**Six-axis motion platform (Stewart type)**

**Who needs it and why**
- Engineering colleges and small test labs. They replay vehicle or wave motion under a camera, sensor or instrument, and teach motion control with it.
- Large simulator bases are too big and dear for a teaching room.

**Payload**
- 50 kg, centre of mass up to 200 mm above the mounting face.
- Customers' plates have six M8 holes on a 476 mm circle and two 8 mm dowels on the same circle.
- Open middle of at least 380 mm.

**Motion, one at a time from mid-travel**
- Heave ±90 mm; surge and sway ±100 mm.
- Roll and pitch ±12°; yaw ±18°.
- Heave speed 200 mm/s.
- Sideways acceleration 0.3 g standing free on the floor. For harder use it is held by M8 floor anchors.

**Size and supply**
- Base at most 1.0 m across, cables not counted.
- Payload face at most 800 mm above the floor at mid-travel.
- At most 100 kg without payload.
- One 230 V outlet, at most 1,800 W, through a standard C13 mains lead.

**Duty and place**
- Dry indoor room, 10 to 35 °C, floors not quite level.
- 12,000 running hours.
- One leg can be changed on site with hand tools.

**Safety**
- Stop buttons on the machine and at the operator's desk, to EN ISO 13850 and EN 60204-1.
- The payload stays up when power fails.
- A control fault must not drive the mechanism into damage.

**Business**
- 30 a year, middle price.
- Our shop mills, turns, welds, prints plastics and works sheet and plate. Regular suppliers cast, mould, extrude, forge, grind, heat-treat, coat and assemble circuit boards.

**Design reasoning**

**What the payload asks of six legs**

Payload, ring and upper joints come to about 65 kg. With legs leaning 20°, each carries 65 × 9.81 / (6 × cos 20°) = 113 N at rest. Swaying at 0.3 g, with the payload's centre 200 mm up, raises the worst leg to an estimated 300 N at mid-height. Off-centre poses ask more, so I want a continuous rating of at least twice that.

**Stance and stroke**

The lower joints sit in three pairs, 144 mm apart, 344 mm out from the middle. The upper pairs are 140 mm apart, 250 mm out and turned by 60°. At mid-travel a leg spans 193 mm sideways and 526 mm up, so it is 560 mm long.

Heave of ±90 mm needs lengths from 476 to 645 mm, which is 169 mm. A 150 mm stroke falls short. I take 200 mm, from 460 to 660 mm between pivots. The payload face then stands at 716 mm, 84 mm under the limit.

**Where the motor goes**

A housed servo behind the screw is the simple choice. With its coupling it would make every leg longer and lift the payload face. A motor folded alongside saves the length, but adds a belt, two pulleys and a second housing to every leg.

I build a frameless motor into the barrel's foot instead. Its magnets sit on a cup-shaped hub with a 26 mm bore, and the 24 mm ball nut dips 11.5 mm into this cup when the leg is short. The price is a cylinder that we assemble ourselves.

**Force, speed and life of a leg**

The motor gives 0.64 N m at 3,000 rpm on a 12 mm ball screw of 5 mm lead:
- Force: 2π × 0.64 × 0.9 / 0.005 = 720 N. The drive limits the peak to 1,500 N.
- Speed: 50 rev/s × 5 mm = 250 mm/s.
- Holding: a 0.8 N m spring-applied brake gives 2π × 0.8 / 0.005 = 1,000 N.
- Screw life: at an estimated mean of 290 N, a load factor of 1.2 and 1,900 rpm, (5,000 / 348)³ million turns take 26,000 hours.

Two matched 7200 B angular contact bearings, back to back, take thrust both ways. I estimate that they outlast the screw.

The rod is 42CrMo4, 15.93 mm outside and 13 mm inside, so that the screw passes into it. Its weakest place is the M16 × 1 thread, with about 39 mm² left. A run onto the stops puts about 4.2 kN on it, which adds 4,200 / 39 = 108 MPa to the stress from tightening.

**Running onto the stops**

A leg that runs away at full speed carries ½ × 150 kg × 0.25² = 4.7 J, counting the rotor's inertia as 39 kg. Polyurethane bumpers at both ends take this and the drive's push, with an estimated 7 kN in 3.2 mm. Of this, (7 − 1.5) × 111 / 150 = 4.1 kN reaches the joints, and I size brackets and screws for 4.2 kN. The lower bumper bears on a steel ring behind a circlip, so the barrel wall takes the blow and the motor doesn't. Magnetic switches trip 1 mm past the stroke, 2 mm before a bumper is touched.

**Joints that swing far enough**

Ordinary spherical rod ends tilt about 15°. A 100 mm sway alone turns a leg by 10°, and the ring's own tilt comes on top. I use universal joints with ±30° below and ±40° above. Their seats slope 15° towards the leg, which leaves only about 5° of offset at mid-travel.

Each joint has a C45 cross with four needle bearings. They run on hardened 16MnCr5 trunnions, screwed on from outside, so a joint opens without a press. The rod may turn in its cylinder, which gives the leg its last freedom. A 45° turn shifts the nut by 0.6 mm, and the controller corrects this.

**A frame of tube and a ring of plate**

A 12 mm steel plate as base would weigh 50 kg and bring the machine to the 100 kg limit. Tube of 40 × 30 × 4 mm needs 6.3 m at 3.8 kg/m, or 24 kg. Six spokes run from a hub to the middles of the sides, where the feet stand. Three 12 mm pads carry the leg pairs, with a leg 72 mm to either side of a foot. The feet are hollow, so an M8 anchor passes through.

The ring is 28 mm aluminium plate with a 424 mm opening. Separate wedges give the sloped seats. Cutting the slopes into the ring would need much thicker plate.

**Keeping out of bad poses**

The pivots have no stops, and some mixes of six strokes would overswing them. The motion controller refuses such poses. A separate safety controller compares leg lengths and speeds, and if a limit is passed, it cuts the torque and applies the brakes. By estimate this stops the pivots within 25° below and 36° above.

**Box and cables**

The electronics sit in a low steel box between the legs. Six drives share a 48 V, 33 A supply. Two fans carry off an estimated 190 W: at 14 l/s the air warms by 11 K.

Each cylinder has two plugs, for power and feedback. Their 8 and 6 mm cables hang in a loop that follows the leg, then enter the box through one gland per leg. Nothing runs to the ring. Mains wiring keeps to one side of the box.

**Making thirty a year**

That means 180 of most leg parts, too few for casting tools, so most are milled or turned from stock. The barrel is the exception. It is sawn from an extruded profile, whose die gives the screw holes and switch slots along the whole length. Frame tubes are sawn and welded. Pads, box and chassis are laser-cut, which keeps them to flat blanks and plain folds. Pin holes in the pads are reamed after welding, so weld distortion doesn't move the joints.

**Assembly and service**

1. Weld, ream and coat the frame, then fit the feet and the stop button.
2. Build the electronics on their plate, and lower it into the box.
3. Build each cylinder: motor and lower stop into the barrel, screw and rod from above, bearings, brake and encoder from below.
4. Set each leg with its lower joint on two pins, and drive two screws.
5. Build the upper joints on the upturned ring, lower it onto the legs, and fit the last trunnions.

A leg comes off the same way, with the ring propped.

**Against the brief**

- Payload: 720 N continuous against an estimated 300 N at mid-height. Outer poses with sway to be worked out, then tested.
- Mounting face and opening: met; six M8 and two 8 mm dowel holes on 476 mm, and 424 mm open against 380.
- Travel: met by geometry, with heave ±100, surge and sway ±120 mm, roll and pitch ±15°, yaw ±20° against ±90, ±100, ±12° and ±18°. Legs of 467 to 655 mm reach them all.
- Heave speed: met, at least 250 × 655 / 626 = 260 mm/s against 200.
- 0.3 g on its feet: about 180 N m tips it against 360 N m that holds it, with the ring raised and 100 mm off centre. Grip to be tested; I limit free-standing use to 0.4 g.
- Base: met, 900 of 1,000 mm. Payload face: met, 716 of 800 mm.
- Mass: met by estimate, 85 of 100 kg.
- Supply: a C14 inlet takes the C13 lead. About (1,344 + 71) / 0.9 = 1,570 W with all legs at rated force and speed. The motor supply's full 33 A would make it 1,840 W, over the 1,800 W limit, so the drives must be held to 32 A in all. To be measured.
- Life: 26,000 hours for the screw by estimate; seals, guide bands and joints to be tested. At full force and speed without a pause, the screw lasts only about 1,100 with the same load factor, or 1,900 without it. That misses 12,000, so buyers must be asked how hard they run it; such use needs a bigger screw.
- Floor and room: the feet take up about 4 mm with full thread, to be tested on real floors; cooling at 35 °C to be tested.
- Leg change: possible with hand tools; to be tried on site.
- Power failure: met by calculation, 1,000 N of brake per leg against an estimated 370 N at worst.
- Stops: provided on the machine, but too low. A 16 mm grey button on the box would miss the red mushroom head that EN ISO 13850 asks for, and people would reach between moving legs for it. So a latching red 40 mm head on a yellow housing, with contacts that are forced open, stands on the frame's edge and plugs into the box. Its top is 36 + 50 + 25 = 111 mm above the floor, where EN 60204-1 asks for at least 0.6 m. A post that high would stand in the ring's way, which sways out to 302 + 120 = 422 mm on that side, past the frame's edge at 390 mm. The low button, 370 mm out, lies under that sweep too, so whoever stoops for it brings head and arm near the moving ring. Before release it must be raised to at least 0.6 m, on an arm or stand beyond the sweep, and the risk assessment must cover that place. The desk's stop has its socket and lead, but the button itself isn't in the model yet; it must be added and tested.
- Fault protection: provided, to be tested. If a leg hits its stop, the ears of the aluminium ring bracket reach about 270 MPa with the upper joint at 36°, and those of the steel foot bracket about 220 MPa at 25°. In 6061-T6 and S235 both would be about at their yield, which is no margin under a 50 kg payload. So I mill the ring brackets from 7075-T6, which yields at about 400 MPa in this thickness, and the foot brackets from quenched and tempered 42CrMo4, at about 550 MPa. That leaves 400 / 270 = 1.5 and 550 / 220 = 2.5 times the load.
- Price: not costed; parts and labour are still to be priced.

Weak spots that stay open:
- Pivot safety rests on electronics, whose failure rate must be worked out.
- The lower bumper uses 3.2 of the 3.5 mm before metal meets, by estimate. It needs more room or a thicker bumper.
- The screw is not preloaded, so some backlash remains. If it shows in replayed motion, a preloaded nut must be fitted.
- Unmatched screw bearings must never be fitted, because their ground faces alone set the preload. The spares list must say so.

design.py (build123d, millimetres) builds the pieces and their assembly, and ends with product, the parts list, where each made piece names the folder of its shop programs. Its other words: bodies: what moves as one, the first standing still; joins: how the copies of a body hold; joints: a tree, each at 0 in the pose drawn; loops: pins that close a linkage; couples: gears, screws, belts and cables; cables: drawn only; order: each copy with the way it comes from, and how far; show: about six seconds of the product at work; carries: the load of its use; yearly: how many are made in a year; spec: the ratings, loads, sizes and flows of such a product; drives: what moves each axis; tools: tool points with their payload; unit: two parts of one bought reducer or screw. Part 1 of 3:

FILE: design.py
"""Six-axis Stewart motion platform: a welded hexagonal frame, six servo cylinders between universal joints, an open ring and a control box."""

import math
from collections import defaultdict
from functools import cache, partial

from build123d import *


# ---------------------------------------------------------------- sizes

LEAD_IN = 0.5
PRESS = 0.04  # interference of bought bushes, seal cases and pin shanks
PLAY = 0.04  # of bought parts that a pilot centres or that are bonded on
PITCH = {2: 0.4, 2.5: 0.45, 3: 0.5, 4: 0.7, 5: 0.8, 6: 1.0, 8: 1.25, 10: 1.5}  # ISO metric coarse
CLEAR = {2.5: 2.9, 3: 3.4, 4: 4.5, 5: 5.5, 6: 6.6, 8: 9}  # ISO 273 medium
FINE = 1.0  # pitch of the lock nut, ball nut and rod threads
DRILL_POINT = 140
SQUARE = ((1, 1), (-1, 1), (-1, -1), (1, -1))

# frame
FRAME_R = 450
TUBE_W, TUBE_H, TUBE_R = 40, 30, 4
TUBE_WALL = 4
FLOOR_GAP = 6  # height of the levelling pads
HUB_A, HUB_WALL = 80, 20  # twelve-sided hub under the box
FRAME_A = FRAME_R * math.cos(math.radians(30))
OUTER_MID = FRAME_A - TUBE_W / 2
SPOKE_END = FRAME_A - TUBE_W
INNER_MID = SPOKE_END * math.cos(math.radians(30)) - TUBE_W / 4
OUTER_LEN = 2 * OUTER_MID * math.tan(math.radians(30))
INNER_LEN = 2 * (INNER_MID * math.tan(math.radians(30)) - TUBE_W / 2 / math.cos(math.radians(30)))
SPOKE_LEN = SPOKE_END - HUB_A
CROSS_BAR_LEN = INNER_MID - TUBE_W / 2 - HUB_A
FRAME_TOP = FLOOR_GAP + TUBE_H
KEY_HOLE = 14  # lets a hex key reach the levelling foot, and an M8 floor anchor pass through it
LEVEL_THREAD, LEVEL_PITCH, LEVEL_BUSH_D, LEVEL_BUSH_L, WELD_GAP, WELD_CHAMFER = 16, 1.5, 22, 16, 0.2, 1.5
VENT_D, VENT_AT = 5, 100  # vents the closed tubes from below
DRAIN_D, DRAIN_R = 8, 235
BOX_BOLT_R, RIVET_NUT_D, RIVET_NUT_L = 180, 9, 15
PAD_T = 12
PAD_CORNERS = ((96, -412), (135, -343), (48, -290))
PLATE_L, PLATE_W, PLATE_T, PLATE_AT = 75, 30, 1, 125
ESTOP_AT, ESTOP_SIZE, ESTOP_SCREW, ESTOP_FLOOR, ESTOP_ENTRY = 48, (68, 68, 50), 28, 3, (25, 10)  # stop button's housing, between key hole and rating plate; height and length of its cable entry

LOW_R, LOW_HALF, FOOT_TURN = 344, 72, 30
UP_R, UP_HALF = 250, 70
SEAT_SLOPE = 15
LEG_MIN, STROKE = 460, 200
POSE_SHIFT, POSE_TURN = (67, 14, 630), (-1.1, -4.6, -1.5)
LOW_SWING, UP_SWING, SWIVEL = 30, 40, 45

# universal joints
EAR_IN, EAR_OUT, EAR_W, EAR_R = 23, 32, 32, 5
EAR_BORE, EAR_SCREW = 18, 11
TRUNNION_SQ, TRUNNION_T, TRUNNION_R, CENTRE_HOLE = 30, 3, 4, 6
PILOT_D, PILOT_L, PIN_D, PIN_L = 17.98, 13, 10, 10.5  # the pin runs in a needle bearing HK1010
UNDERCUT = 0.75  # run-out for the grinding wheel at each shoulder
NEEDLE_D, NEEDLE_L, WASHER_T = 14, 10, 1
NEEDLE_SEAT = 13.98  # 14 N6, which sizes and holds a drawn cup
NIPPLE_THREAD, NIPPLE_DEPTH, GREASE_WAY = 5, 4.5, 2
CROSS_AF, CROSS_T = 35.8, 22
FORK_BACK = 45
FOOT_W, FOOT_L, FOOT_R, FOOT_MID, FOOT_CLEAR = 90, 72, 3, 17.5, 36
FOOT_THREAD, FOOT_SCREW, FOOT_SCREW_SEAT, FOOT_SINK_D, FOOT_DOWEL = 8, (36, -26), 14, 14, (36, 20)  # the screws stand clear of the leg
FOOT_AHEAD = FOOT_CLEAR * math.sin(math.radians(SEAT_SLOPE))
COUNTERBORE_D, DOWEL_D, DOWEL_DEPTH = 11, 6, 7
COVER_T, FLARE_FROM, FLARE_W, FLARE_R, SPOT_FACE = 7, 8, 44, 6.5, 10
COVER_PILOT_D, COVER_PILOT_BORE, COVER_PILOT_L = 47.96, 40, 2
ROD_FORK_BACK, BRIDGE_T, BRIDGE_OUT_R, BRIDGE_IN_R = 47, 12, 8, 6
FLANGE_SQ, FLANGE_T, FLANGE_R, FLANGE_SCREW = 64, 8, 4, (24, 25)
FLANGE_DOWEL_D, FLANGE_DOWEL_DEPTH = 5, 7
CHANNEL_W, CHANNEL_DEPTH = 34, 3.5  # across the ring bracket's flange; clears the rod fork's screws at the full swing of both pivots
BEVEL_L, BEVEL_DEPTH, BEVEL_ANGLE, BEVEL_OFF = 24, 9, 30, 0.5  # clears the ring bracket's ears likewise

# ring and wedges
RING_IN, RING_OUT, RING_T = 212, 263, 28
LOBE_R, LOBE_HALF, LOBE_BLEND, LOBE_CORNER = 302, 107, 20, 4
PAYLOAD_R, PAYLOAD_THREAD, PAYLOAD_DEPTH = 238, 8, 16
PAYLOAD_DOWEL, PAYLOAD_DOWEL_DEPTH, PAYLOAD_DOWEL_ANGLES = 8, 10, (30, 150)
WEDGE_L, WEDGE_W, WEDGE_T, WEDGE_MID, WEDGE_SEAM = 102, 66, 32, 18.5, 0.6
WEDGE_HOLES_AT, WEDGE_SCREW, WEDGE_SCREW_SEAT, WEDGE_DOWEL = 40, (20, 13), 9, 30
SEAT_X = UP_HALF - FORK_BACK * math.sin(math.radians(SEAT_SLOPE))
RING_UNDER = FORK_BACK * math.cos(math.radians(SEAT_SLOPE)) + WEDGE_MID

# servo cylinder; S_ sizes are measured along the leg from the lower joint's centre
BODY_SQ, BODY_R, TIE = 57, 8, 21
HOUSING_L, BOSS_W, BOSS_H, BOSS_R = 35, 29, 10, 5.5
BARREL_L, BARREL_LOBE, BARREL_BLEND = 285, 6.5, 3
TRACK_AT, TRACK_D, TRACK_MOUTH = (26, 15.5), 4.2, 3  # two C-slots for 4 mm cylinder switches
TAG_L, TAG_W, TAG_T, S_TAG = 45, 25, 0.5, 152
CAP_SQ, CAP_R, CAP_T, CAP_BOSS_D, CAP_BOSS_H, CAP_SINK_D, CAP_SINK = 58, 4, 8, 32, 10, 8, 3
BLOCK_SQ, BLOCK_H, BLOCK_R = 28, 18, 3
SOCKET_SQ, SOCKET_T, SOCKET_SCREW = 25, 2.5, 9.9  # square flange of the circular receptacles, four M3 at 19.8
ROD_D, ROD_THREAD = 15.93, 16  # the slimmest rod that takes a 12 mm screw
ROD_END_D, ROD_END_L, ROD_END_AF, ROD_END_HEX, ROD_CHAMFER = 15.9, 20, 17, 7, 0.3
S_FEEDBACK, S_POWER = 59, 104
S_BARREL = FORK_BACK + HOUSING_L
S_CAP = S_BARREL + BARREL_L
POCKET_D, LEAD_GROOVE = 20, (8, 3)  # room for the leads' slack behind a receptacle, and the switches' way into it
CAVITY_D, CAVITY_L, NUT_ROOM_D = 48, 28, 25
SPIGOT_D, SPIGOT_L, CAP_SPIGOT_D, CAP_SPIGOT_L = 49.97, 15, 48.97, 3
S_BEARING, BEARING_D, BEARING_BORE, BEARING_W = 76, 30, 10, 9  # two sealed angular contact bearings 7200 B, matched and back to back: clamping their rings sets the preload
RETAINER_D, RETAINER_BORE, RETAINER_T, RETAINER_NOSE, RETAINER_SCREW_R = 47, 18, 3, 1.5, 19
SEAL_D, SEAL_T, SEAL_SEAT_L = 21, 3, 3.5  # shaft seal 15 x 21 x 3, which keeps the screw's grease from brake and encoder
BRAKE_D, BRAKE_L, BRAKE_SCREW_R, BRAKE_SEAT_L = 45, 17, 19, 4
ENCODER_D, ENCODER_L, ENCODER_SCREW_R, ENCODER_SEAT_L, TAIL_D, TAIL_FLAT = 30, 6, 12, 1.5, 6, 2.5
HUB_NOSE_D, HUB_NOSE_L, HUB_FLOOR, HUB_FLANGE_D, HUB_SEAT_D, HUB_CUP_D = 15, 5.5, 8, 32, 29.96, 26
KEY_W, KEY_L, KEYWAY_DEPTH, KEY_PLAY = 3, 6, 1.4, 0.2  # DIN 6885 key 3 x 3
S_STACK, STACK_L, STATOR_D, END_TURN, MAGNET_D = 104, 20, 50, 4, 35
# one bore guides the carrier and centres the cap, and is cut together with the seat of housing and stator
RAW_BORE, GUIDE_D, WINDOW_D = 47.5, 49, 12  # as extruded and as bored
# near the bearings, where the screw is stiff, the bore is eased: the guide band floats, and the screw alone centres the nut
FLOAT_D, S_FLOAT, FLOAT_TAPER = 49.5, 190, 5
S_PORT, PORT_THREAD, BREATHER_L = 186, 5, 3.5  # with the breather out and the rod half out, a grease needle reaches the screw
S_CIRCLIP, CIRCLIP_T, CIRCLIP_W, GROOVE_D, GROOVE_W = 129, 2, 4.6, 53, 2.15  # DIN 472 circlip 50 x 2
STOP_BORE, STOP_HUB_D, STOP_HUB_L, STOP_T = 26, 36, 5.5, 3.5  # the ring that carries the lower bumper
# 50 kg swayed at 0.4 g load the worst leg with 200 N in the cubic mean, and 290 N off centre; at 1900 rpm and a load factor of 1.2 the screw then lasts
# 79,000 and 26,000 hours, and the bearings about twice as long; at the motor's full 720 N and 3000 rpm it lasts 1,100 hours, or 1,900 without that factor
SCREW_D, SCREW_LEAD, COLLAR_D, COLLAR_L, TIP_D = 12, 5, 15, 2, 7.9
NUT_D, NUT_L, NUT_NOSE, NUT_PILOT_D, NUT_PILOT_L, NUT_AF, NUT_FLAT = 24, 29, 9, 18, 2.5, 22, 7
CARRIER_D, CARRIER_L, CARRIER_BOSS_D, SKIRT_BORE, SKIRT_L, WEB_T = 48.4, 19, 24, 43.6, 6, 7
CARRIER_VENT_D, CARRIER_VENT_R = 3, 16  # four holes pass the air, and take a pin spanner
BAND_D, BAND_T, BAND_W, BAND_AT, BAND_SLIT, GROOVE_PLAY = 48.9, 1.55, 4, 3.5, 2, 0.2  # ISO 10766 guide band
RING_MAGNET_BORE, RING_MAGNET_D, RING_MAGNET_T, RING_MAGNET_AT = 41, 48, 3, 9.5  # gives 5 mT at the switches, and side lobes of 0.9 mT
ROD_BORE, ROD_THREAD_L, STUD_D, STUD_L, ROD_VENT_D, ROD_VENT_AT = 13, 11, 14, 12, 2, 14
TIP_BUSH_D, TIP_BUSH_BORE, TIP_BUSH_L, TIP_GROOVE_D, TIP_CLIP_D, TIP_CLIP_T = 12.7, 8, 8, 5, 11, 0.7
BUSH_D, BUSH_L, WIPER_D, WIPER_L, ROD_HOLE = 20, 10, 22, 4, 16.5
# a leg that runs out at full speed brings 4.7 J (111 kg of load and 39 kg of rotor), and its drive still pushes with 1500 N: a bumper takes both in 3.2 mm, with 7 kN;
# 4.2 kN of that at most pass the balls and the bearings, and none the magnet
BUMPER_D, BUMPER_BORE, BUMPER_T, BUMPER_SEAT, BUMPER_ROOM_D = 38, 28, 10, 0.5, 44
OVERRUN, SQUEEZE_ROOM = 3, 4
SWITCH_D, SWITCH_L, SWITCH_TIP, SWITCH_LIFT = 4, 22, 3, 0.15  # its set screw stands behind its tip and lifts it against the slot's lips
SWITCH_EYE, SWITCH_REACH, SWITCH_PAST = 3, 5, 1  # its eye lies behind the screw, sees the magnet 5 mm off, and is set to trip 1 mm past the stroke
S_HUB = S_BEARING + 2 * BEARING_W
S_COLLAR = S_HUB + HUB_FLOOR
S_STOP = S_CIRCLIP + CIRCLIP_T + STOP_T
S_CARRIER = S_STOP + SQUEEZE_ROOM + OVERRUN
S_NUT = S_CARRIER - NUT_L
S_BUSH = S_CARRIER + SKIRT_L + WEB_T + STROKE + OVERRUN + BUMPER_T
S_BRAKE = FORK_BACK + CAVITY_L - BRAKE_L
S_ENCODER = S_BRAKE + ENCODER_SEAT_L
S_TAIL = S_ENCODER - 3.5
S_TIP = S_CARRIER + NUT_NOSE + STROKE + OVERRUN + SQUEEZE_ROOM
S_MAGNET = S_CARRIER + RING_MAGNET_AT
S_SWITCHES = {side: s + side * (SWITCH_PAST + SWITCH_REACH) + SWITCH_EYE for s, side in ((S_MAGNET, -1), (S_MAGNET + STROKE, 1))}
ROD_L = LEG_MIN - ROD_FORK_BACK - ROD_END_L - (S_CARRIER + NUT_NOSE)

# control box; its own X points out of the panel
BOX_A, BOX_CORNER_A, BOX_H, BOX_TURN = 180, 228, 138, -45
SHEET_T, BEND_R, RELIEF, SEAM_GAP = 2, 2, 2, 0.4
TAB_W, TAB_H, TAB_PLAY, LID_SCREW_DOWN, LID_EARTH_AT = 48, 26, 0.3, 16, 14
VENT_OVAL, VENT_BAND, VENT_WEB, VENT_PLACE = (29, 21), 5, 3, (3, 73)
FAN_SQ, FAN_T, FAN_HOLES = 60, 15, 25
EXHAUST_SQ, EXHAUST_T, EXHAUST_HOLES, EXHAUST_Z, GRILLE_R = 92, 25, 41.25, 82, 44  # fan in the back wall; 14 l/s carry off 190 W with 11 K
SLOT_W, SLOT_PITCH, GRILLE_SLOTS = 4, 6.5, 13
INTAKE_R, INTAKE_ANGLES, INTAKE_L, INTAKE_SLOTS = 120, (-15, -75), 50, 9  # air inlets in the floor, between the spokes and under the chassis
INLET_PLACE, INLET_CUT, INLET_SCREW = (78, 67), (20.5, 28.5), 20  # IEC 60320 C14, screws 40 apart
LAMP_PLACE, STOP_PLACE = (114, 99), (114, 69)
PANEL_THREAD, PANEL_PITCH = 16, 1.5
DESK_PLACE, ROCKER_PLACE, ROCKER_CUT = (-65, 45), (-55, 100), (19, 12.7)  # the mains switch is in the far side wall
GLAND_Z, GLAND_THREAD, GLAND_AF = 59, 25, 29
GLANDS = ((-10, -1), (120, -1), (120, 1), (-10, 1), (-80, 1), (-80, -1))  # place along the wall and side, leg by leg
EARTH_PLACE, LUG_T = (160, 110), 0.8
CHASSIS_X, CHASSIS_HALF, CHASSIS_CUT, CHASSIS_T, CHASSIS_Z = (-143, 145), 165, 12, 3, 10
CHASSIS_POSTS = ((-80, 156), (-80, -156), (20, 156), (20, -156), (135, 45), (120, -156))
SUPPLY_X, SUPPLY_SIZE, SUPPLY_SCREW, SUPPLY_COVER = -117, (41, 300, 85), (10, 157), (4, 18, 28)
TRUNK_X, TRUNK_SQ, TRUNK_L = -34, 16, 108  # trunking that keeps the supply's mains cores from the legs' cables
DRIVE_X, DRIVE_PITCH, DRIVE_SIZE, DRIVE_SCREW, UNIT_FOOT = -35, 38, (100, 33, 70), 55, (5, 3)
DRIVE_PLUGS, DRIVE_PLUG_H = {"logic": -40, "feedback": -20, "motor": 0, "bus": 20, "supply": 40}, 10
RAIL_PLACE, RAIL_L, RAIL_SCREW, RAIL_H = (77, 40), 220, 80, 7.5  # EN 60715 rail 35 x 7.5
MODULES = {"End clamp": (45, 8, 35), "Distribution block": (50, 30, 45), "Contactor": (85, 36, 66),
           "Safety relay": (90, 45, 59), "Logic supply": (90, 70, 55), "Breaker": (85, 18, 70)}
BOARD_PLACE, BOARD_SIZE, BOARD_T, BOARD_HOLES, BOARD_POST = (85, -105), (116, 64), 1.6, (53, 27), 10
BOARD_PLUG_XS, BOARD_PLUG_Y, BOARD_PLUG_H, BOARD_INLET = (11.5, 26, 40.5), 22, 8, (-36, -22)
LEG_CABLES = {"motor": (8, -3.2), "feedback": (6, 4.2)}  # diameter, and height of its eye in the gland

UP = (Align.CENTER, Align.CENTER, Align.MIN)
DOWN = (Align.CENTER, Align.CENTER, Align.MAX)


# ---------------------------------------------------------------- shared features

def corners(x, y=None):
    return [(a * x, b * (x if y is None else y)) for a, b in SQUARE]


def spun(*outline):
    """A solid of revolution about Z through the corners (radius, z)."""
    return Solid.revolve(Face(Wire.make_polygon([(r, 0, z) for r, z in outline])), 360, Axis.Z)


def point_of(d):
    return d / 2 / math.tan(math.radians(DRILL_POINT / 2))


def tapped(d, depth, pitches=3):
    """A blind tapped hole from z = 0 down, with its pilot some pitches deeper."""
    core, floor = d - PITCH[d], -depth - pitches * PITCH[d]
    return spun((0, 0), (d / 2, 0), (d / 2, -depth), (core / 2, -depth), (core / 2, floor), (0, floor - point_of(core)))


def reamed(d, depth, chip_room=1):
    """A blind dowel hole from z = 0 down, with a lead-in."""
    core, floor = d - 0.2, -depth - chip_room
    pilot = [(core / 2, -depth), (core / 2, floor)] if chip_room else [(core / 2, floor)]
    return spun((0, 0), (d / 2 + LEAD_IN, 0), (d / 2, -LEAD_IN), (d / 2, -depth), *pilot, (0, floor - point_of(core)))


def seat(d, depth):
    """A flat-bottomed bore from z = 0 down, with a lead-in."""
    return spun((0, 0), (d / 2 + LEAD_IN, 0), (d / 2, -LEAD_IN), (d / 2, -depth), (0, -depth))


def spigot(d, length):
    """A pilot from z = 0 up, with a lead-in."""
    return spun((0, 0), (d / 2, 0), (d / 2, length - LEAD_IN), (d / 2 - LEAD_IN, length), (0, length))


FLIP = Rot(180, 0, 0)
EARS = [Rot(0, turn, 0) * Pos(0, 0, EAR_OUT) for turn in (90, -90)]  # outer faces of a fork whose pivot is X


def ear_holes():
    """The trunnion bore and four M4 in each ear."""
    thick = EAR_OUT - EAR_IN
    screw = Solid.make_cylinder(2, thick)
    return [ear * hole for ear in EARS for hole in (seat(EAR_BORE, thick), *(Pos(x, y, -thick) * screw for x, y in corners(EAR_SCREW)))]


def ears(root):
    """Two ears with rounded corners at the tips, from root below the pivot."""
    with BuildPart() as pair:
        with BuildSketch(Plane.YZ.offset(EAR_IN), Plane.YZ.offset(-EAR_OUT)) as side:
            with Locations((0, -root)):
                Rectangle(EAR_W, root + EAR_W / 2, align=(Align.CENTER, Align.MIN))
            fillet(side.vertices().group_by(Axis.Y)[-1], EAR_R)
        extrude(amount=EAR_OUT - EAR_IN)
    return pair.part


def tube(length, mitre=0):
    """Frame tube along X, centred; a mitre makes the +Y side the long one."""
    grow = TUBE_W * math.tan(math.radians(mitre))
    with BuildPart() as bar:
        with BuildSketch(Plane.YZ):
            RectangleRounded(TUBE_W, TUBE_H, TUBE_R)
            Rectangle(TUBE_W - 2 * TUBE_WALL, TUBE_H - 2 * TUBE_WALL, mode=Mode.SUBTRACT)
        extrude(amount=length / 2 + TUBE_W, both=True)
        with BuildSketch():
            Polygon((-length / 2 + grow, -TUBE_W), (length / 2 - grow, -TUBE_W), (length / 2 + grow, TUBE_W), (-length / 2 - grow, TUBE_W), align=None)
        extrude(amount=TUBE_H, both=True, mode=Mode.INTERSECT)
    return bar.part


# ---------------------------------------------------------------- frame

@cache
def make_outer_bar():
    with BuildPart() as bar:
        add(tube(OUTER_LEN, 30))
        Cylinder(KEY_HOLE / 2, TUBE_H, align=UP, mode=Mode.SUBTRACT)
        Cylinder(LEVEL_BUSH_D / 2, TUBE_H, align=DOWN, mode=Mode.SUBTRACT)
        with Locations(*[(side * ESTOP_SCREW - ESTOP_AT, 0) for side in (-1, 1)]):
            Cylinder(4 / 2, TUBE_H, align=UP, mode=Mode.SUBTRACT)  # M4 for the stop button's housing; all six bars are alike
    return bar.part


@cache
def make_foot_bush():
    """Welded into the outer bar from below and dressed flush; M16 x 1.5 for the levelling foot."""
    with BuildPart() as bush:
        add(spigot(LEVEL_BUSH_D - WELD_GAP, LEVEL_BUSH_L))
        chamfer(bush.edges().sort_by(Axis.Z)[0], WELD_CHAMFER)
        Hole(LEVEL_THREAD / 2)
    return bush.part


@cache
def make_inner_bar():
    with BuildPart() as bar:
        add(tube(INNER_LEN, 30))
        with Locations((VENT_AT, 0)):
            Cylinder(VENT_D / 2, TUBE_H, align=DOWN, mode=Mode.SUBTRACT)
    return bar.part


SPOKE_BOLT = BOX_BOLT_R - HUB_A - SPOKE_LEN / 2
CROSS_BAR_BOLT, CROSS_BAR_DRAIN = (r - HUB_A - CROSS_BAR_LEN / 2 for r in (BOX_BOLT_R, DRAIN_R))


@cache
def make_spoke():
    with BuildPart() as bar:
        add(tube(SPOKE_LEN))
        with Locations((SPOKE_BOLT, 0)):
            Cylinder(RIVET_NUT_D / 2, TUBE_H, align=UP, mode=Mode.SUBTRACT)
    return bar.part


@cache
def make_cross_bar():
    with BuildPart() as bar:
        add(tube(CROSS_BAR_LEN))
        with Locations((CROSS_BAR_BOLT, 0)):
            Cylinder(RIVET_NUT_D / 2, TUBE_H, align=UP, mode=Mode.SUBTRACT)
        with Locations((CROSS_BAR_DRAIN, 0)):
            Cylinder(DRAIN_D / 2, TUBE_H, align=UP, mode=Mode.SUBTRACT)
    return bar.part


@cache
def make_frame_hub():
    with BuildPart() as hub:
        with BuildSketch():
            RegularPolygon(HUB_A, 12, major_radius=False, rotation=15)
            Circle(HUB_A - HUB_WALL, mode=Mode.SUBTRACT)
        extrude(amount=TUBE_H)
    return hub.part


PAD_PLACE = Pos(0, -OUTER_MID, FRAME_TOP)
FEET = {side: Pos(side * LOW_HALF, OUTER_MID - LOW_R, PAD_T) * Rot(0, 0, -side * FOOT_TURN) * Pos(0, -FOOT_AHEAD) for side in (-1, 1)}  # on the pad
FOOT_SCREWS, FOOT_DOWELS = ([(side * x, y) for side in (-1, 1)] for x, y in (FOOT_SCREW, FOOT_DOWEL))


@cache
def make_joint_pad():
    half = [(x, y + OUTER_MID) for x, y in PAD_CORNERS]
    with BuildPart() as pad:
        with BuildSketch() as outline:
            Polygon(*half, *[(-x, y) for x, y in reversed(half)], align=None)
            fillet(outline.vertices(), 6)
            Circle(KEY_HOLE / 2, mode=Mode.SUBTRACT)
        extrude(amount=PAD_T)
        with Locations(*FEET.values()):
            with Locations(*FOOT_SCREWS):
                Cylinder(FOOT_THREAD / 2, PAD_T, align=DOWN, mode=Mode.SUBTRACT)
            with Locations(*FOOT_DOWELS):
                add(reamed(DOWEL_D, DOWEL_DEPTH, 0), mode=Mode.SUBTRACT)
    return pad.part


@cache
def make_rating_plate():
    with BuildPart() as plate:
        with BuildSketch():
            RectangleRounded(PLATE_L, PLATE_W, 2)
        extrude(amount=PLATE_T)
    return plate.part


# ---------------------------------------------------------------- universal joints

FOOT_SLOPE = Pos(0, 0, FOOT_MID) * Rot(-SEAT_SLOPE, 0, 0)
FOOT_PIVOT = FOOT_SLOPE * Pos(0, 0, FOOT_CLEAR)


@cache
def make_foot_bracket():
    with BuildPart() as foot:
        with BuildSketch():
            RectangleRounded(FOOT_W, FOOT_L, FOOT_R)
        extrude(amount=2 * FOOT_MID)
        split(bisect_by=Plane(FOOT_SLOPE), keep=Keep.BOTTOM)
        with Locations(FOOT_PIVOT):
            add(ears(FOOT_CLEAR + 1))
            add(Compound(ear_holes()), mode=Mode.SUBTRACT)
        with Locations(*FOOT_SCREWS):
            Cylinder(CLEAR[FOOT_THREAD] / 2, FOOT_SCREW_SEAT, align=UP, mode=Mode.SUBTRACT)
            with Locations((0, 0, FOOT_SCREW_SEAT)):
                Cylinder(FOOT_SINK_D / 2, 2 * FOOT_MID, align=UP, mode=Mode.SUBTRACT)
        with Locations(*[Pos(x, y) * FLIP for x, y in FOOT_DOWELS]):
            add(reamed(DOWEL_D, DOWEL_DEPTH + 1), mode=Mode.SUBTRACT)
    return foot.part


@cache
def make_cylinder_fork():
    """The lower moving fork; its plate closes the rear housing."""
    plate_top = COVER_T - FORK_BACK
    with BuildPart() as fork:
        with BuildSketch(Plane.YZ) as side:
            half = [(BODY_SQ / 2 + FLARE_R, -FORK_BACK), (BODY_SQ / 2 + FLARE_R, plate_top), (FLARE_W / 2, plate_top), (EAR_W / 2, -FLARE_FROM), (EAR_W / 2, EAR_W / 2)]
            Polygon(*half, *[(-y, z) for y, z in reversed(half)], align=None)
            fillet(side.vertices().group_by(Axis.Y)[-1], EAR_R)
            fillet([v for v in side.vertices() if abs(abs(v.X) - FLARE_W / 2) < 0.01 or abs(v.Y + FLARE_FROM) < 0.01], FLARE_R)
        extrude(amount=EAR_OUT, both=True)
        with BuildSketch():
            RectangleRounded(2 * EAR_OUT, BODY_SQ, FLANGE_R)
        extrude(amount=FORK_BACK, both=True, mode=Mode.INTERSECT)
        with Locations((0, 0, plate_top)):
            Box(2 * EAR_IN, 2 * BODY_SQ, 2 * FORK_BACK, align=UP, mode=Mode.SUBTRACT)
            with Locations(*corners(TIE)):
                Cylinder(SPOT_FACE / 2, FORK_BACK, align=UP, mode=Mode.SUBTRACT)
                Cylinder(CLEAR[4] / 2, COVER_T, align=DOWN, mode=Mode.SUBTRACT)
        with Locations(Pos(0, 0, -FORK_BACK) * FLIP):
            add(spigot(COVER_PILOT_D, COVER_PILOT_L))
            Cylinder(COVER_PILOT_BORE / 2, COVER_PILOT_L, align=UP, mode=Mode.SUBTRACT)
        add(Compound(ear_holes()), mode=Mode.SUBTRACT)
    return fork.part


BEVELS = [Rot(0, 0, turn) * Pos(0, EAR_W / 2, BRIDGE_T - ROD_FORK_BACK + BEVEL_OFF) * Rot(-90, 0, 0) for turn in (0, 180)]  # on the rod fork's flanks


@cache
def make_rod_fork():
    with BuildPart() as fork:
        with BuildSketch(Plane.XZ) as side:
            with Locations((0, -ROD_FORK_BACK)):
                Rectangle(2 * EAR_OUT, ROD_FORK_BACK + EAR_W / 2, align=(Align.CENTER, Align.MIN))
            with Locations((0, BRIDGE_T - ROD_FORK_BACK)):
                Rectangle(2 * EAR_IN, 2 * ROD_FORK_BACK, align=(Align.CENTER, Align.MIN), mode=Mode.SUBTRACT)
            fillet(side.vertices().group_by(Axis.Y)[1], BRIDGE_IN_R)
            fillet(side.vertices().group_by(Axis.Y)[0], BRIDGE_OUT_R)
        extrude(amount=EAR_W / 2, both=True)
        fillet(fork.edges().filter_by(Axis.X).group_by(Axis.Z)[-1], EAR_R)
        with BuildSketch(*BEVELS):
            SlotCenterToCenter(BEVEL_L, 2 * BEVEL_DEPTH * math.tan(math.radians(BEVEL_ANGLE)))
        extrude(amount=BEVEL_OFF - BEVEL_DEPTH, taper=BEVEL_ANGLE, mode=Mode.SUBTRACT)
        add(Compound(ear_holes()), mode=Mode.SUBTRACT)
        with Locations((0, 0, -ROD_FORK_BACK)):
            Cylinder(STUD_D / 2, BRIDGE_T, align=UP, mode=Mode.SUBTRACT)  # M14 x 1 for the rod end
    return fork.part


FLANGE_DOWELS = [(side * (EAR_IN + EAR_OUT) / 2, 0) for side in (-1, 1)]  # under the ears


@cache
def make_ring_bracket():
    with BuildPart() as bracket:
        with BuildSketch(Plane.XY.offset(-FORK_BACK)):
            RectangleRounded(FLANGE_SQ, FLANGE_SQ, FLANGE_R)
            with Locations(*corners(*FLANGE_SCREW)):
                Circle(CLEAR[5] / 2, mode=Mode.SUBTRACT)
        extrude(amount=FLANGE_T)
        add(ears(FORK_BACK - FLANGE_T))
        add(Compound(ear_holes()), mode=Mode.SUBTRACT)
        with Locations((0, 0, FLANGE_T - FORK_BACK)):
            Box(CHANNEL_W, FLANGE_SQ, CHANNEL_DEPTH, align=DOWN, mode=Mode.SUBTRACT)
        with Locations(*[Pos(x, y, -FORK_BACK) * FLIP for x, y in FLANGE_DOWELS]):
            add(reamed(FLANGE_DOWEL_D, FLANGE_DOWEL_DEPTH), mode=Mode.SUBTRACT)
    return bracket.part


CROSS_FACES = [Rot(0, 0, turn) * Rot(0, 90, 0) * Pos(0, 0, CROSS_AF / 2) for turn in range(0, 360, 90)]
CROSS_CORNER = (CROSS_AF + CROSS_T) / 2 / math.sqrt(2)
NIPPLE_FACE = Rot(0, 0, 45) * Rot(0, 90, 0) * Pos(0, 0, CROSS_CORNER)


@cache
def make_cross():
    with BuildPart() as cross:
        with BuildSketch() as outline:
            Rectangle(CROSS_AF, CROSS_AF)
            chamfer(outline.vertices(), (CROSS_AF - CROSS_T) / 2)
        extrude(amount=CROSS_T / 2, both=True)
        with Locations(*CROSS_FACES):
            add(seat(NEEDLE_SEAT, NEEDLE_L), mode=Mode.SUBTRACT)
        for turn in ((0, 90, 0), (90, 0, 0)):
            Cylinder(NEEDLE_SEAT / 2, CROSS_AF, rotation=turn, mode=Mode.SUBTRACT)  # reamed in line; the middle feeds grease to all four cups
        with Locations(NIPPLE_FACE):
            add(tapped(NIPPLE_THREAD, NIPPLE_DEPTH, 2), mode=Mode.SUBTRACT)
            Cylinder(GREASE_WAY / 2, CROSS_CORNER, align=DOWN, mode=Mode.SUBTRACT)
    return cross.part


@cache
def make_trunnion():
    """The flange lies on z = 0; pilot and pin point down."""
    with BuildPart() as trunnion:
        with BuildSketch():
            RectangleRounded(TRUNNION_SQ, TRUNNION_SQ, TRUNNION_R)
            with Locations(*corners(EAR_SCREW)):
                Circle(CLEAR[4] / 2, mode=Mode.SUBTRACT)
        extrude(amount=TRUNNION_T)
        with Locations(FLIP):
            add(spigot(PILOT_D, PILOT_L))
            add(spigot(PIN_D, PILOT_L + PIN_L))
        with BuildSketch(Plane.XZ):
            with Locations(*[(d / 2 + UNDERCUT, -root - UNDERCUT) for d, root in ((PILOT_D, 0), (PIN_D, PILOT_L))]):
                SlotCenterToCenter(2 * UNDERCUT, 2 * UNDERCUT)
        revolve(axis=Axis.Z, mode=Mode.SUBTRACT)
        with Locations((0, 0, TRUNNION_T)):
            Cone(0, CENTRE_HOLE / 2, CENTRE_HOLE / 2, align=DOWN, mode=Mode.SUBTRACT)
    return trunnion.part


# ---------------------------------------------------------------- ring

SEATS = {side: Pos(side * SEAT_X, 0, -WEDGE_MID) * Rot(0, 180 - side * SEAT_SLOPE, 0) for side in (-1, 1)}  # the slopes of a pair of wedges
LOBES = [Rot(0, 0, turn) * Pos(0, -UP_R) for turn in (60, 180, 300)]
WEDGES = {(k, side): lobe * Rot(0, 0, 90 - 90 * side) for k, lobe in enumerate(LOBES) for side in (-1, 1)}  # back to back under each lobe
WEDGE_SCREWS = [(WEDGE_HOLES_AT + x, y) for x, y in corners(*WEDGE_SCREW)]
WEDGE_DOWELS = [(WEDGE_HOLES_AT + side * WEDGE_DOWEL, 0) for side in (-1, 1)]
FLANGE_THREAD_DEPTH, RING_THREAD_DEPTH, WEDGE_DOWEL_DEPTH = 10, 13, 6


@cache
def make_wedge():
    """Its back lies on z = 0, against the ring."""
    with BuildPart() as wedge:
        with Locations((WEDGE_L, 0)):
            Box(WEDGE_L - WEDGE_SEAM / 2, WEDGE_W, WEDGE_T, align=(Align.MAX, Align.CENTER, Align.MAX))
        split(bisect_by=Plane(SEATS[1]), keep=Keep.BOTTOM)
        with Locations(SEATS[1]):
            with Locations(*corners(*FLANGE_SCREW)):
                Cylinder(5 / 2, FLANGE_THREAD_DEPTH, align=DOWN, mode=Mode.SUBTRACT)  # M5
                Cylinder((5 - PITCH[5]) / 2, WEDGE_T, align=DOWN, mode=Mode.SUBTRACT)
            with Locations(*FLANGE_DOWELS):
                add(reamed(FLANGE_DOWEL_D, WEDGE_DOWEL_DEPTH), mode=Mode.SUBTRACT)
        with Locations(*WEDGE_SCREWS):
            Cylinder(CLEAR[6] / 2, WEDGE_SCREW_SEAT, align=DOWN, mode=Mode.SUBTRACT)
            with Locations((0, 0, -WEDGE_SCREW_SEAT)):
                Cylinder(COUNTERBORE_D / 2, WEDGE_T, align=DOWN, mode=Mode.SUBTRACT)
        with Locations(*WEDGE_DOWELS):
            add(reamed(DOWEL_D, DOWEL_DEPTH + 1), mode=Mode.SUBTRACT)
    return wedge.part


@cache
def make_ring():
    with BuildPart() as ring:
        with BuildSketch() as outline:
            with PolarLocations(LOBE_R, 3, start_angle=90):
                Rectangle(LOBE_R, 2 * LOBE_HALF)
            Circle(LOBE_R, mode=Mode.INTERSECT)
            Circle(RING_OUT)
            for radius, blend in ((RING_OUT, LOBE_BLEND), (LOBE_R, LOBE_CORNER)):
                flanks = PolarLocations(math.sqrt(radius**2 - LOBE_HALF**2), 3, start_angle=90).local_locations
                ends = [(at * Pos(0, side * LOBE_HALF)).position for at in flanks for side in (-1, 1)]
                fillet([outline.vertices().sort_by_distance(end)[0] for end in ends], blend)
            Circle(RING_IN, mode=Mode.SUBTRACT)
        extrude(amount=RING_T)
        with Locations((0, 0, RING_T)):
            with PolarLocations(PAYLOAD_R, 6):
                add(tapped(PAYLOAD_THREAD, PAYLOAD_DEPTH), mode=Mode.SUBTRACT)
            with Locations(*[Rot(0, 0, turn) * Pos(PAYLOAD_R, 0) for turn in PAYLOAD_DOWEL_ANGLES]):
                add(reamed(PAYLOAD_DOWEL, PAYLOAD_DOWEL_DEPTH), mode=Mode.SUBTRACT)
        with Locations(*[wedge * FLIP for wedge in WEDGES.values()]):
            with Locations(*WEDGE_SCREWS):
                add(tapped(6, RING_THREAD_DEPTH), mode=Mode.SUBTRACT)
            with Locations(*WEDGE_DOWELS):
                add(reamed(DOWEL_D, DOWEL_DEPTH), mode=Mode.SUBTRACT)
    return ring.part


# ---------------------------------------------------------------- servo cylinder

SIDEWAYS = Rot(0, 90, 0)  # turns z into the direction of the plugs
BRAKE_SCREWS = [Rot(0, 0, turn) * Pos(BRAKE_SCREW_R, 0) for turn in (60, 180, 300)]
RETAINER_SCREWS = [Rot(0, 0, turn) * Pos(RETAINER_SCREW_R, 0) for turn in (15, 105, 195, 285)]
SOCKET_SCREWS = corners(SOCKET_SCREW)
BOSS_FACE = Pos(BODY_SQ / 2 + BOSS_H, 0, S_FEEDBACK - FORK_BACK) * SIDEWAYS  # on the rear housing
BRAKE_THREAD_DEPTH, RETAINER_THREAD_DEPTH, TIE_THREAD_DEPTH, SOCKET_THREAD_DEPTH = 6, 8, 13, 7


@cache
def make_rear_housing():
    top = HOUSING_L + SPIGOT_L
    with BuildPart() as housing:
        with BuildSketch() as outline:
            RectangleRounded(BODY_SQ, BODY_SQ, BODY_R)
            Rectangle(BODY_SQ / 2 + BOSS_H, BOSS_W, align=(Align.MIN, Align.CENTER))
            fillet([v for v in outline.vertices().group_by(Axis.X)[-2] if abs(v.Y) < BOSS_W / 2 + 0.01], BOSS_R)
            fillet(outline.vertices().group_by(Axis.X)[-1], 2)
            with Locations(*corners(TIE)):
                Circle(CLEAR[4] / 2, mode=Mode.SUBTRACT)
        extrude(amount=HOUSING_L)
        with Locations((0, 0, HOUSING_L)):
            add(spigot(SPIGOT_D, SPIGOT_L))
        with Locations(FLIP):
            add(seat(CAVITY_D, CAVITY_L - BRAKE_SEAT_L), mode=Mode.SUBTRACT)
        with Locations(Pos(0, 0, CAVITY_L - BRAKE_SEAT_L) * FLIP):
            add(seat(BRAKE_D, BRAKE_SEAT_L), mode=Mode.SUBTRACT)
        with Locations((0, 0, top)):
            add(seat(BEARING_D, FORK_BACK + top - S_BEARING), mode=Mode.SUBTRACT)
            Cylinder(NUT_ROOM_D / 2, top, align=DOWN, mode=Mode.SUBTRACT)
            with Locations(*RETAINER_SCREWS):
                add(tapped(3, RETAINER_THREAD_DEPTH), mode=Mode.SUBTRACT)
        with Locations(*[Pos(0, 0, CAVITY_L) * at * FLIP for at in BRAKE_SCREWS]):
            Cylinder(3 / 2, BRAKE_THREAD_DEPTH, align=DOWN, mode=Mode.SUBTRACT)  # M3 for the brake; the screws' thread lock seals these through holes
            Cylinder((3 - PITCH[3]) / 2, top, align=DOWN, mode=Mode.SUBTRACT)
        with Locations(BOSS_FACE):
            add(seat(POCKET_D, BODY_SQ / 2), mode=Mode.SUBTRACT)
            with Locations(*SOCKET_SCREWS):
                add(tapped(3, SOCKET_THREAD_DEPTH), mode=Mode.SUBTRACT)
    return housing.part


COUNTERSINK_D = 6.8  # ISO 10642 M3


@cache
def make_bearing_retainer():
    """Its nose stands on z = 0, on the outer ring, and holds the shaft seal."""
    top, nose = RETAINER_NOSE + RETAINER_T, BEARING_D / 2 - 0.1
    with BuildPart() as retainer:
        with BuildSketch(Plane.XZ):
            Polygon((SEAL_D / 2, 0.3), (SEAL_D / 2 + 0.3, 0), (nose - 0.3, 0), (nose, 0.3), (nose, RETAINER_NOSE), (RETAINER_D / 2, RETAINER_NOSE), (RETAINER_D / 2, top),
                    (RETAINER_BORE / 2, top), (RETAINER_BORE / 2, SEAL_SEAT_L), (SEAL_D / 2, SEAL_SEAT_L), align=None)
        revolve(axis=Axis.Z)
        with Locations(*[Pos(0, 0, top) * at for at in RETAINER_SCREWS]):
            CounterSinkHole(CLEAR[3] / 2, COUNTERSINK_D / 2, counter_sink_angle=90)
    return retainer.part


HUB_SHOULDER, HUB_L = S_STACK - S_HUB, S_STACK + STACK_L - S_HUB
KEYWAY_TO = BEARING_BORE / 2 + KEYWAY_DEPTH


@cache
def make_rotor_hub():
    """A cup that carries the magnets; the ball nut dips into it, and the shaft seal runs on its nose."""
    bore, seat_r = BEARING_BORE / 2, HUB_SEAT_D / 2
    with BuildPart() as hub:
        with BuildSketch(Plane.XZ):
            Polygon((bore, 0), (HUB_NOSE_D / 2 - 0.3, 0), (HUB_NOSE_D / 2, 0.3), (HUB_NOSE_D / 2, HUB_NOSE_L), (HUB_FLANGE_D / 2, HUB_NOSE_L), (HUB_FLANGE_D / 2, HUB_SHOULDER),
                    (seat_r, HUB_SHOULDER), (seat_r, HUB_L - LEAD_IN), (seat_r - LEAD_IN, HUB_L), (HUB_CUP_D / 2, HUB_L), (HUB_CUP_D / 2, HUB_FLOOR),
                    (bore + LEAD_IN, HUB_FLOOR), (bore, HUB_FLOOR - LEAD_IN), align=None)
        revolve(axis=Axis.Z)
        Box(KEYWAY_TO, KEY_W, HUB_FLOOR, align=(Align.MIN, Align.CENTER, Align.MIN), mode=Mode.SUBTRACT)
    return hub.part


TRACKS = {side: (TRACK_AT[0], side * TRACK_AT[1]) for side in (-1, 1)}


@cache
def barrel_section():
    """Round tube with four screw lobes, and one flat side for plug and switches."""
    with BuildSketch() as section:
        Circle(BODY_SQ / 2)
        with Locations((-TIE, TIE), (-TIE, -TIE)):
            Circle(BARREL_LOBE)
        with Locations((TIE, 0)):
            RectangleRounded(BODY_SQ - 2 * TIE, 2 * (TIE + BARREL_LOBE), BARREL_LOBE)
        fillet([v for v in section.vertices() if abs(math.hypot(v.X, v.Y) - BODY_SQ / 2) < 0.01 and abs(v.Y) > 1], BARREL_BLEND)
        Circle(RAW_BORE / 2, mode=Mode.SUBTRACT)
        with Locations(*corners(TIE)):
            Circle((4 - PITCH[4]) / 2, mode=Mode.SUBTRACT)
        with Locations(*TRACKS.values()):
            Circle(TRACK_D / 2, mode=Mode.SUBTRACT)
            Rectangle(TRACK_D, TRACK_MOUTH, align=(Align.MIN, Align.CENTER), mode=Mode.SUBTRACT)
    return section.sketch


BLOCK_PLACE, TAG_PLACE, PORT_PLACE = (Pos(BODY_SQ / 2, 0, s - S_BARREL) * SIDEWAYS for s in (S_POWER, S_TAG, S_PORT))  # on the barrel's flat side
STATOR_SEAT_L, FLOAT_L, GROOVE_END = (s - S_BARREL for s in (S_STACK + STACK_L, S_FLOAT, S_CIRCLIP + CIRCLIP_T))


@cache
def make_barrel():
    with BuildPart() as barrel:
        add(extrude(barrel_section(), BARREL_L, mode=Mode.PRIVATE))
        with Locations((0, 0, BARREL_L)):
            add(seat(GUIDE_D, BARREL_L), mode=Mode.SUBTRACT)
        with Locations(FLIP):
            add(seat(STATOR_D, STATOR_SEAT_L), mode=Mode.SUBTRACT)
        add(spun((0, 0), (FLOAT_D / 2, 0), (FLOAT_D / 2, FLOAT_L), (GUIDE_D / 2, FLOAT_L + FLOAT_TAPER), (0, FLOAT_L + FLOAT_TAPER)), mode=Mode.SUBTRACT)
        with Locations((0, 0, GROOVE_END)):
            Cylinder(GROOVE_D / 2, GROOVE_W, align=DOWN, mode=Mode.SUBTRACT)
        with Locations(FLIP, Pos(0, 0, BARREL_L)):
            with Locations(*corners(TIE)):
                Cylinder(4 / 2, TIE_THREAD_DEPTH, align=DOWN, mode=Mode.SUBTRACT)  # M4
        with Locations(BLOCK_PLACE):
            Cylinder(WINDOW_D / 2, BODY_SQ / 4, align=DOWN, mode=Mode.SUBTRACT)
            with Locations(*SOCKET_SCREWS):
                Cylinder(3 / 2, BODY_SQ / 4, align=DOWN, mode=Mode.SUBTRACT)  # M3
        with Locations(PORT_PLACE):
            Cylinder(PORT_THREAD / 2, BODY_SQ / 4, align=DOWN, mode=Mode.SUBTRACT)
    return barrel.part


STOP_D, BUMPER_SEAT_D = FLOAT_D - PLAY, BUMPER_D + 0.2


@cache
def make_stop_ring():
    """The bumper's seat lies on z = 0; the flange bears on the circlip, and the hub that stiffens it hangs inside the windings."""
    r, hub, bore, bottom = STOP_D / 2, STOP_HUB_D / 2, STOP_BORE / 2, -STOP_T - STOP_HUB_L
    with BuildPart() as ring:
        with BuildSketch(Plane.XZ):
            Polygon((bore, bottom), (hub - LEAD_IN, bottom), (hub, bottom + LEAD_IN), (hub, -STOP_T), (r, -STOP_T), (r, BUMPER_SEAT - LEAD_IN), (r - LEAD_IN, BUMPER_SEAT),
                    (BUMPER_SEAT_D / 2, BUMPER_SEAT), (BUMPER_SEAT_D / 2, 0), (bore + 0.3, 0), (bore, -0.3), align=None)
        revolve(axis=Axis.Z)
    return ring.part


@cache
def make_cylinder_tag():
    with BuildPart() as tag:
        with BuildSketch():
            RectangleRounded(TAG_L, TAG_W, 2)
        extrude(amount=TAG_T)
    return tag.part


@cache
def make_connector_block():
    """The receptacle's screws pass through it; the groove is shut with silicone once the switches' leads lie in it."""
    with BuildPart() as block:
        with BuildSketch():
            RectangleRounded(BLOCK_SQ, BLOCK_SQ, BLOCK_R)
            with Locations(*SOCKET_SCREWS):
                Circle(CLEAR[3] / 2, mode=Mode.SUBTRACT)
        extrude(amount=BLOCK_H)
        with Locations((0, 0, BLOCK_H)):
            add(seat(POCKET_D, BLOCK_H), mode=Mode.SUBTRACT)
        Box(LEAD_GROOVE[0], BLOCK_SQ, LEAD_GROOVE[1], align=UP, mode=Mode.SUBTRACT)
    return block.part


BUMPER_ROOM_L = S_BUSH - BUMPER_SEAT - S_CAP + CAP_SPIGOT_L


@cache
def make_front_cap():
    with BuildPart() as cap:
        with BuildSketch():
            RectangleRounded(CAP_SQ, CAP_SQ, CAP_R)
        extrude(amount=CAP_T)
        with Locations((0, 0, CAP_T)):
            with Locations(*corners(TIE)):
                CounterBoreHole(CLEAR[4] / 2, CAP_SINK_D / 2, CAP_SINK)
            add(spigot(CAP_BOSS_D, CAP_BOSS_H))
        with Locations(FLIP):
            add(spigot(CAP_SPIGOT_D, CAP_SPIGOT_L))
        with Locations(Pos(0, 0, -CAP_SPIGOT_L) * FLIP):
            add(seat(BUMPER_ROOM_D, BUMPER_ROOM_L), mode=Mode.SUBTRACT)
            Cylinder(BUMPER_SEAT_D / 2, BUMPER_ROOM_L + BUMPER_SEAT, align=DOWN, mode=Mode.SUBTRACT)
        with Locations(Pos(0, 0, S_BUSH - S_CAP) * FLIP):
            add(seat(BUSH_D, BUSH_L), mode=Mode.SUBTRACT)
        with Locations((0, 0, CAP_T + CAP_BOSS_H)):
            add(seat(WIPER_D, WIPER_L), mode=Mode.SUBTRACT)
            Hole(ROD_HOLE / 2)
    return cap.part


CARRIER_GROOVES = ((BAND_D - 2 * BAND_T, BAND_W + GROOVE_PLAY, BAND_AT), (RING_MAGNET_BORE - PLAY, RING_MAGNET_T + GROOVE_PLAY, RING_MAGNET_AT))  # root, width, middle
PILOT_SEAT_L = NUT_PILOT_L + 0.5


@cache
def make_nut_carrier():
    """A piston that the nut's pilot centres; in its thread, M16 x 1, the rod is locked against the nut's nose. The bumpers strike its web, and its skirt carries the guide band."""
    r, boss, pilot, top = CARRIER_D / 2, CARRIER_BOSS_D / 2, NUT_PILOT_D / 2, SKIRT_L + WEB_T
    with BuildPart() as carrier:
        with BuildSketch(Plane.XZ):
            Polygon((pilot, 0.3), (pilot + 0.3, 0), (r - LEAD_IN, 0), (r, LEAD_IN), (r, top - LEAD_IN), (r - LEAD_IN, top), (boss, top), (boss, CARRIER_L - LEAD_IN),
                    (boss - LEAD_IN, CARRIER_L), (ROD_THREAD / 2, CARRIER_L), (ROD_THREAD / 2, PILOT_SEAT_L), (pilot, PILOT_SEAT_L), align=None)
            for root, width, middle in CARRIER_GROOVES:
                with Locations((root / 2, middle)):
                    Rectangle(r, width, align=(Align.MIN, Align.CENTER), mode=Mode.SUBTRACT)
        revolve(axis=Axis.Z)
        add(sleeve(CARRIER_BOSS_D, SKIRT_BORE, SKIRT_L), mode=Mode.SUBTRACT)
        with PolarLocations(CARRIER_VENT_R, 4):
            Cylinder(CARRIER_VENT_D / 2, CARRIER_L, align=UP, mode=Mode.SUBTRACT)
    return carrier.part


THREAD_CHAMFER, THREAD_RUN_OUT = 0.6, 0.5


@cache
def make_rod():
    r = ROD_D / 2
    with BuildPart() as rod:
        with BuildSketch(Plane.XZ):
            Polygon((ROD_BORE / 2, 0), (ROD_THREAD / 2 - THREAD_CHAMFER, 0), (ROD_THREAD / 2, THREAD_CHAMFER), (ROD_THREAD / 2, ROD_THREAD_L + THREAD_RUN_OUT), (r, ROD_THREAD_L + THREAD_RUN_OUT),
                    (r, ROD_L - ROD_CHAMFER), (r - ROD_CHAMFER, ROD_L), (STUD_D / 2, ROD_L), (STUD_D / 2, ROD_L - STUD_L - 2), (ROD_BORE / 2, ROD_L - STUD_L - 2), align=None)
        revolve(axis=Axis.Z)
        with Locations(Pos(0, 0, ROD_VENT_AT) * SIDEWAYS):
            Cylinder(ROD_VENT_D / 2, ROD_D, align=UP, mode=Mode.SUBTRACT)  # lets out the air that the screw displaces
    return rod.part


RELIEF_D, RELIEF_L = 12.6, 1.5  # thread relief


@cache
def make_rod_end():
    """A stud at each end, M14 x 1, and a hexagon that bears on the fork."""
    r, stud, half = ROD_END_D / 2, STUD_D / 2, ROD_END_L / 2
    end = [(r, half - ROD_CHAMFER), (r - ROD_CHAMFER, half), (RELIEF_D / 2, half), (RELIEF_D / 2, half + RELIEF_L), (stud, half + RELIEF_L),
           (stud, half + STUD_L - THREAD_CHAMFER), (stud - THREAD_CHAMFER, half + STUD_L), (0, half + STUD_L)]
    with BuildPart() as rod_end:
        with BuildSketch(Plane.XZ):
            Polygon(*[(x, -z) for x, z in reversed(end)], *end, align=None)
        revolve(axis=Axis.Z)
        with BuildSketch(Plane.XY.offset(half)):
            RegularPolygon(ROD_END_AF / 2, 6, major_radius=False)
        extrude(amount=-ROD_END_HEX)
    return rod_end.part


@cache
def make_tip_bush():
    r = TIP_BUSH_D / 2
    with BuildPart() as bush:
        with BuildSketch(Plane.XZ):
            Polygon((TIP_BUSH_BORE / 2, 0), (r, 0), (r, TIP_BUSH_L - LEAD_IN), (r - LEAD_IN, TIP_BUSH_L), (TIP_BUSH_BORE / 2, TIP_BUSH_L), align=None)
        revolve(axis=Axis.Z)
    return bush.part


@cache
def make_bumper():
    return sleeve(BUMPER_BORE, BUMPER_D, BUMPER_T)


# ---------------------------------------------------------------- control box

BEND_OUT = BEND_R + SHEET_T


def octagon(inset):
    """Corners of the box's plan, inset from its outside."""
    a, b = BOX_A - inset, (BOX_CORNER_A - inset) * math.sqrt(2) - (BOX_A - inset)
    return [(a, -b), (a, b), (b, a), (-b, a), (-a, b), (-a, -b), (-b, -a), (b, -a)]


def side_length(k, inset):
    return math.dist(octagon(inset)[k], octagon(inset)[(k + 1) % 8])


def wall(k, inset=0):
    """Outer face of wall k, counted from the panel: x along it, y up, z outward."""
    return Rot(0, 0, 45 * k) * Location(Plane.YZ.offset((BOX_CORNER_A if k % 2 else BOX_A) - inset))

def flange(width, height):
    """A flange with its bend, drawn on a wall's outer face."""
    with BuildPart() as bent:
        with BuildSketch(Plane.YZ):
            with Locations((BEND_OUT, -BEND_OUT)):
                Circle(BEND_OUT)
                Circle(BEND_R, mode=Mode.SUBTRACT)
                Rectangle(BEND_OUT, BEND_OUT, align=(Align.MAX, Align.MIN), mode=Mode.INTERSECT)
            with Locations((BEND_OUT, 0)):
                Rectangle(height - BEND_OUT, SHEET_T, align=(Align.MIN, Align.MAX))
        extrude(amount=width / 2, both=True)
    return bent.part


PANEL_HOLE, GLAND_HOLE, LID_SCREW_HOLE, BOX_BOLT_HOLE = PANEL_THREAD + 0.3, GLAND_THREAD + 0.3, 5, 8
CLINCH_HOLE, STANDOFF_HOLE = {3: 4.2, 4: 5.4}, {3: 4.2, 4: 7.1}
WALL_H = BOX_H - SHEET_T
BOX_BOLTS = corners(BOX_BOLT_R / math.sqrt(2))
FAN_STUDS = [(VENT_PLACE[0] + x, VENT_PLACE[1] + y) for x, y in corners(FAN_HOLES)]
EXHAUST_STUDS = [(x, EXHAUST_Z + y) for x, y in corners(EXHAUST_HOLES)]
INLET_SCREWS = [(INLET_PLACE[0], INLET_PLACE[1] + side * INLET_SCREW) for side in (-1, 1)]
GLAND_PLACES = [wall(2 if side > 0 else 6) * Pos(-side * x, GLAND_Z) for x, side in GLANDS]


@cache
def wall_face(k):
    """Wall k above its bend, with its openings."""
    height = BOX_H if k % 2 else WALL_H
    with BuildSketch() as face:
        with Locations((0, BEND_OUT + RELIEF)):
            Rectangle(side_length(k, SHEET_T) - SEAM_GAP, height - BEND_OUT - RELIEF, align=(Align.CENTER, Align.MIN))
        if k % 2:
            with Locations((0, BOX_H - LID_SCREW_DOWN)):
                Circle(LID_SCREW_HOLE / 2, mode=Mode.SUBTRACT)
        elif k == 0:
            with BuildSketch(mode=Mode.PRIVATE) as vent:
                Ellipse(*VENT_OVAL)
                Ellipse(*(r - VENT_BAND for r in VENT_OVAL), mode=Mode.SUBTRACT)
                for turn in (45, -45):
                    Rectangle(FAN_SQ * 2, VENT_WEB, rotation=turn, mode=Mode.SUBTRACT)
            with Locations(VENT_PLACE):
                add(vent.sketch, mode=Mode.SUBTRACT)
            for places, d in ((FAN_STUDS, 3), (INLET_SCREWS, CLINCH_HOLE[3]), ((LAMP_PLACE, STOP_PLACE, DESK_PLACE), PANEL_HOLE)):
                with Locations(*places):
                    Circle(d / 2, mode=Mode.SUBTRACT)
            with Locations(INLET_PLACE):
                Rectangle(*INLET_CUT, mode=Mode.SUBTRACT)
        elif k == 4:
            for x in ((n - (GRILLE_SLOTS - 1) / 2) * SLOT_PITCH for n in range(GRILLE_SLOTS)):
                with Locations((x, EXHAUST_Z)):
                    SlotOverall(2 * round(math.sqrt(GRILLE_R**2 - x**2)), SLOT_W, rotation=90, mode=Mode.SUBTRACT)
            with Locations(*EXHAUST_STUDS):
                Circle(3 / 2, mode=Mode.SUBTRACT)
        else:
            with Locations(*[(-side * x, GLAND_Z) for x, side in GLANDS if side == (1 if k == 2 else -1)]):
                Circle(GLAND_HOLE / 2, mode=Mode.SUBTRACT)
            if k == 2:
                with Locations(ROCKER_PLACE):
                    Rectangle(*ROCKER_CUT, mode=Mode.SUBTRACT)
    return face.sketch


@cache
def box_floor():
    with BuildSketch() as floor:
        Polygon(*octagon(BEND_OUT), align=None)
        for places, d in ((BOX_BOLTS, BOX_BOLT_HOLE), (CHASSIS_POSTS, STANDOFF_HOLE[4]), ([EARTH_PLACE], 4)):
            with Locations(*places):
                Circle(d / 2, mode=Mode.SUBTRACT)
        with Locations(*[Rot(0, 0, angle) * Pos(INTAKE_R, 0) for angle in INTAKE_ANGLES]):
            with GridLocations(0, SLOT_PITCH, 1, INTAKE_SLOTS):
                SlotOverall(INTAKE_L, SLOT_W, mode=Mode.SUBTRACT)
    return floor.sketch


@cache
def make_box():
    with BuildPart() as box:
        extrude(box_floor(), SHEET_T)
        for k in range(8):
            with Locations(wall(k)):
                add(flange(side_length(k, BEND_OUT) - 2 * RELIEF, BEND_OUT + RELIEF))
                add(extrude(wall_face(k), -SHEET_T, mode=Mode.PRIVATE))
    return box.part


TAB_INSET, EARTH_TAB = SHEET_T + TAB_PLAY, 7


@cache
def lid_face():
    with BuildSketch() as face:
        Rectangle(2 * BOX_A, 2 * BOX_A)
        Rectangle(2 * (BOX_CORNER_A - TAB_INSET - SEAM_GAP), 2 * (BOX_CORNER_A - TAB_INSET - SEAM_GAP), rotation=45, mode=Mode.INTERSECT)
        with PolarLocations(BOX_CORNER_A - TAB_INSET - BEND_OUT, 4, start_angle=45):
            Rectangle(2 * BEND_OUT, TAB_W, align=(Align.MIN, Align.CENTER), mode=Mode.SUBTRACT)
            with Locations(*[(-RELIEF, side * (TAB_W + RELIEF) / 2) for side in (-1, 1)]):
                Rectangle(3 * BEND_OUT, RELIEF, align=(Align.MIN, Align.CENTER), mode=Mode.SUBTRACT)
    return face.sketch


@cache
def make_lid():
    """Drawn upside down: its four tabs stand up."""
    with BuildPart() as lid:
        extrude(lid_face(), SHEET_T)
        with Locations(*[wall(k, TAB_INSET) for k in (1, 3, 5, 7)]):
            add(flange(TAB_W, TAB_H))
            with Locations((0, LID_SCREW_DOWN)):
                Cylinder(CLINCH_HOLE[4] / 2, SHEET_T, align=DOWN, mode=Mode.SUBTRACT)
        with Locations(wall(EARTH_TAB, TAB_INSET) * Pos(LID_EARTH_AT, LID_SCREW_DOWN)):
            Cylinder(4 / 2, SHEET_T, align=DOWN, mode=Mode.SUBTRACT)  # the lid's earth stud
    return lid.part


UNIT_PLACES = [(DRIVE_X, (k - 3) * DRIVE_PITCH) for k in range(7)]  # three drives, the controller, three drives
UNIT_SCREWS = [(x + side * DRIVE_SCREW, y) for x, y in UNIT_PLACES for side in (-1, 1)] + [(SUPPLY_X + x, y) for x, y in corners(*SUPPLY_SCREW)]
RAIL_SCREWS = [(RAIL_PLACE[0], RAIL_PLACE[1] + side * RAIL_SCREW) for side in (-1, 1)]
BOARD_SCREWS = [(k * BOARD_HOLES[0], side * BOARD_HOLES[1]) for k in (-1, 0, 1) for side in (-1, 1)]
BOARD_POSTS = [(BOARD_PLACE[0] + x, BOARD_PLACE[1] + y) for x, y in BOARD_SCREWS]
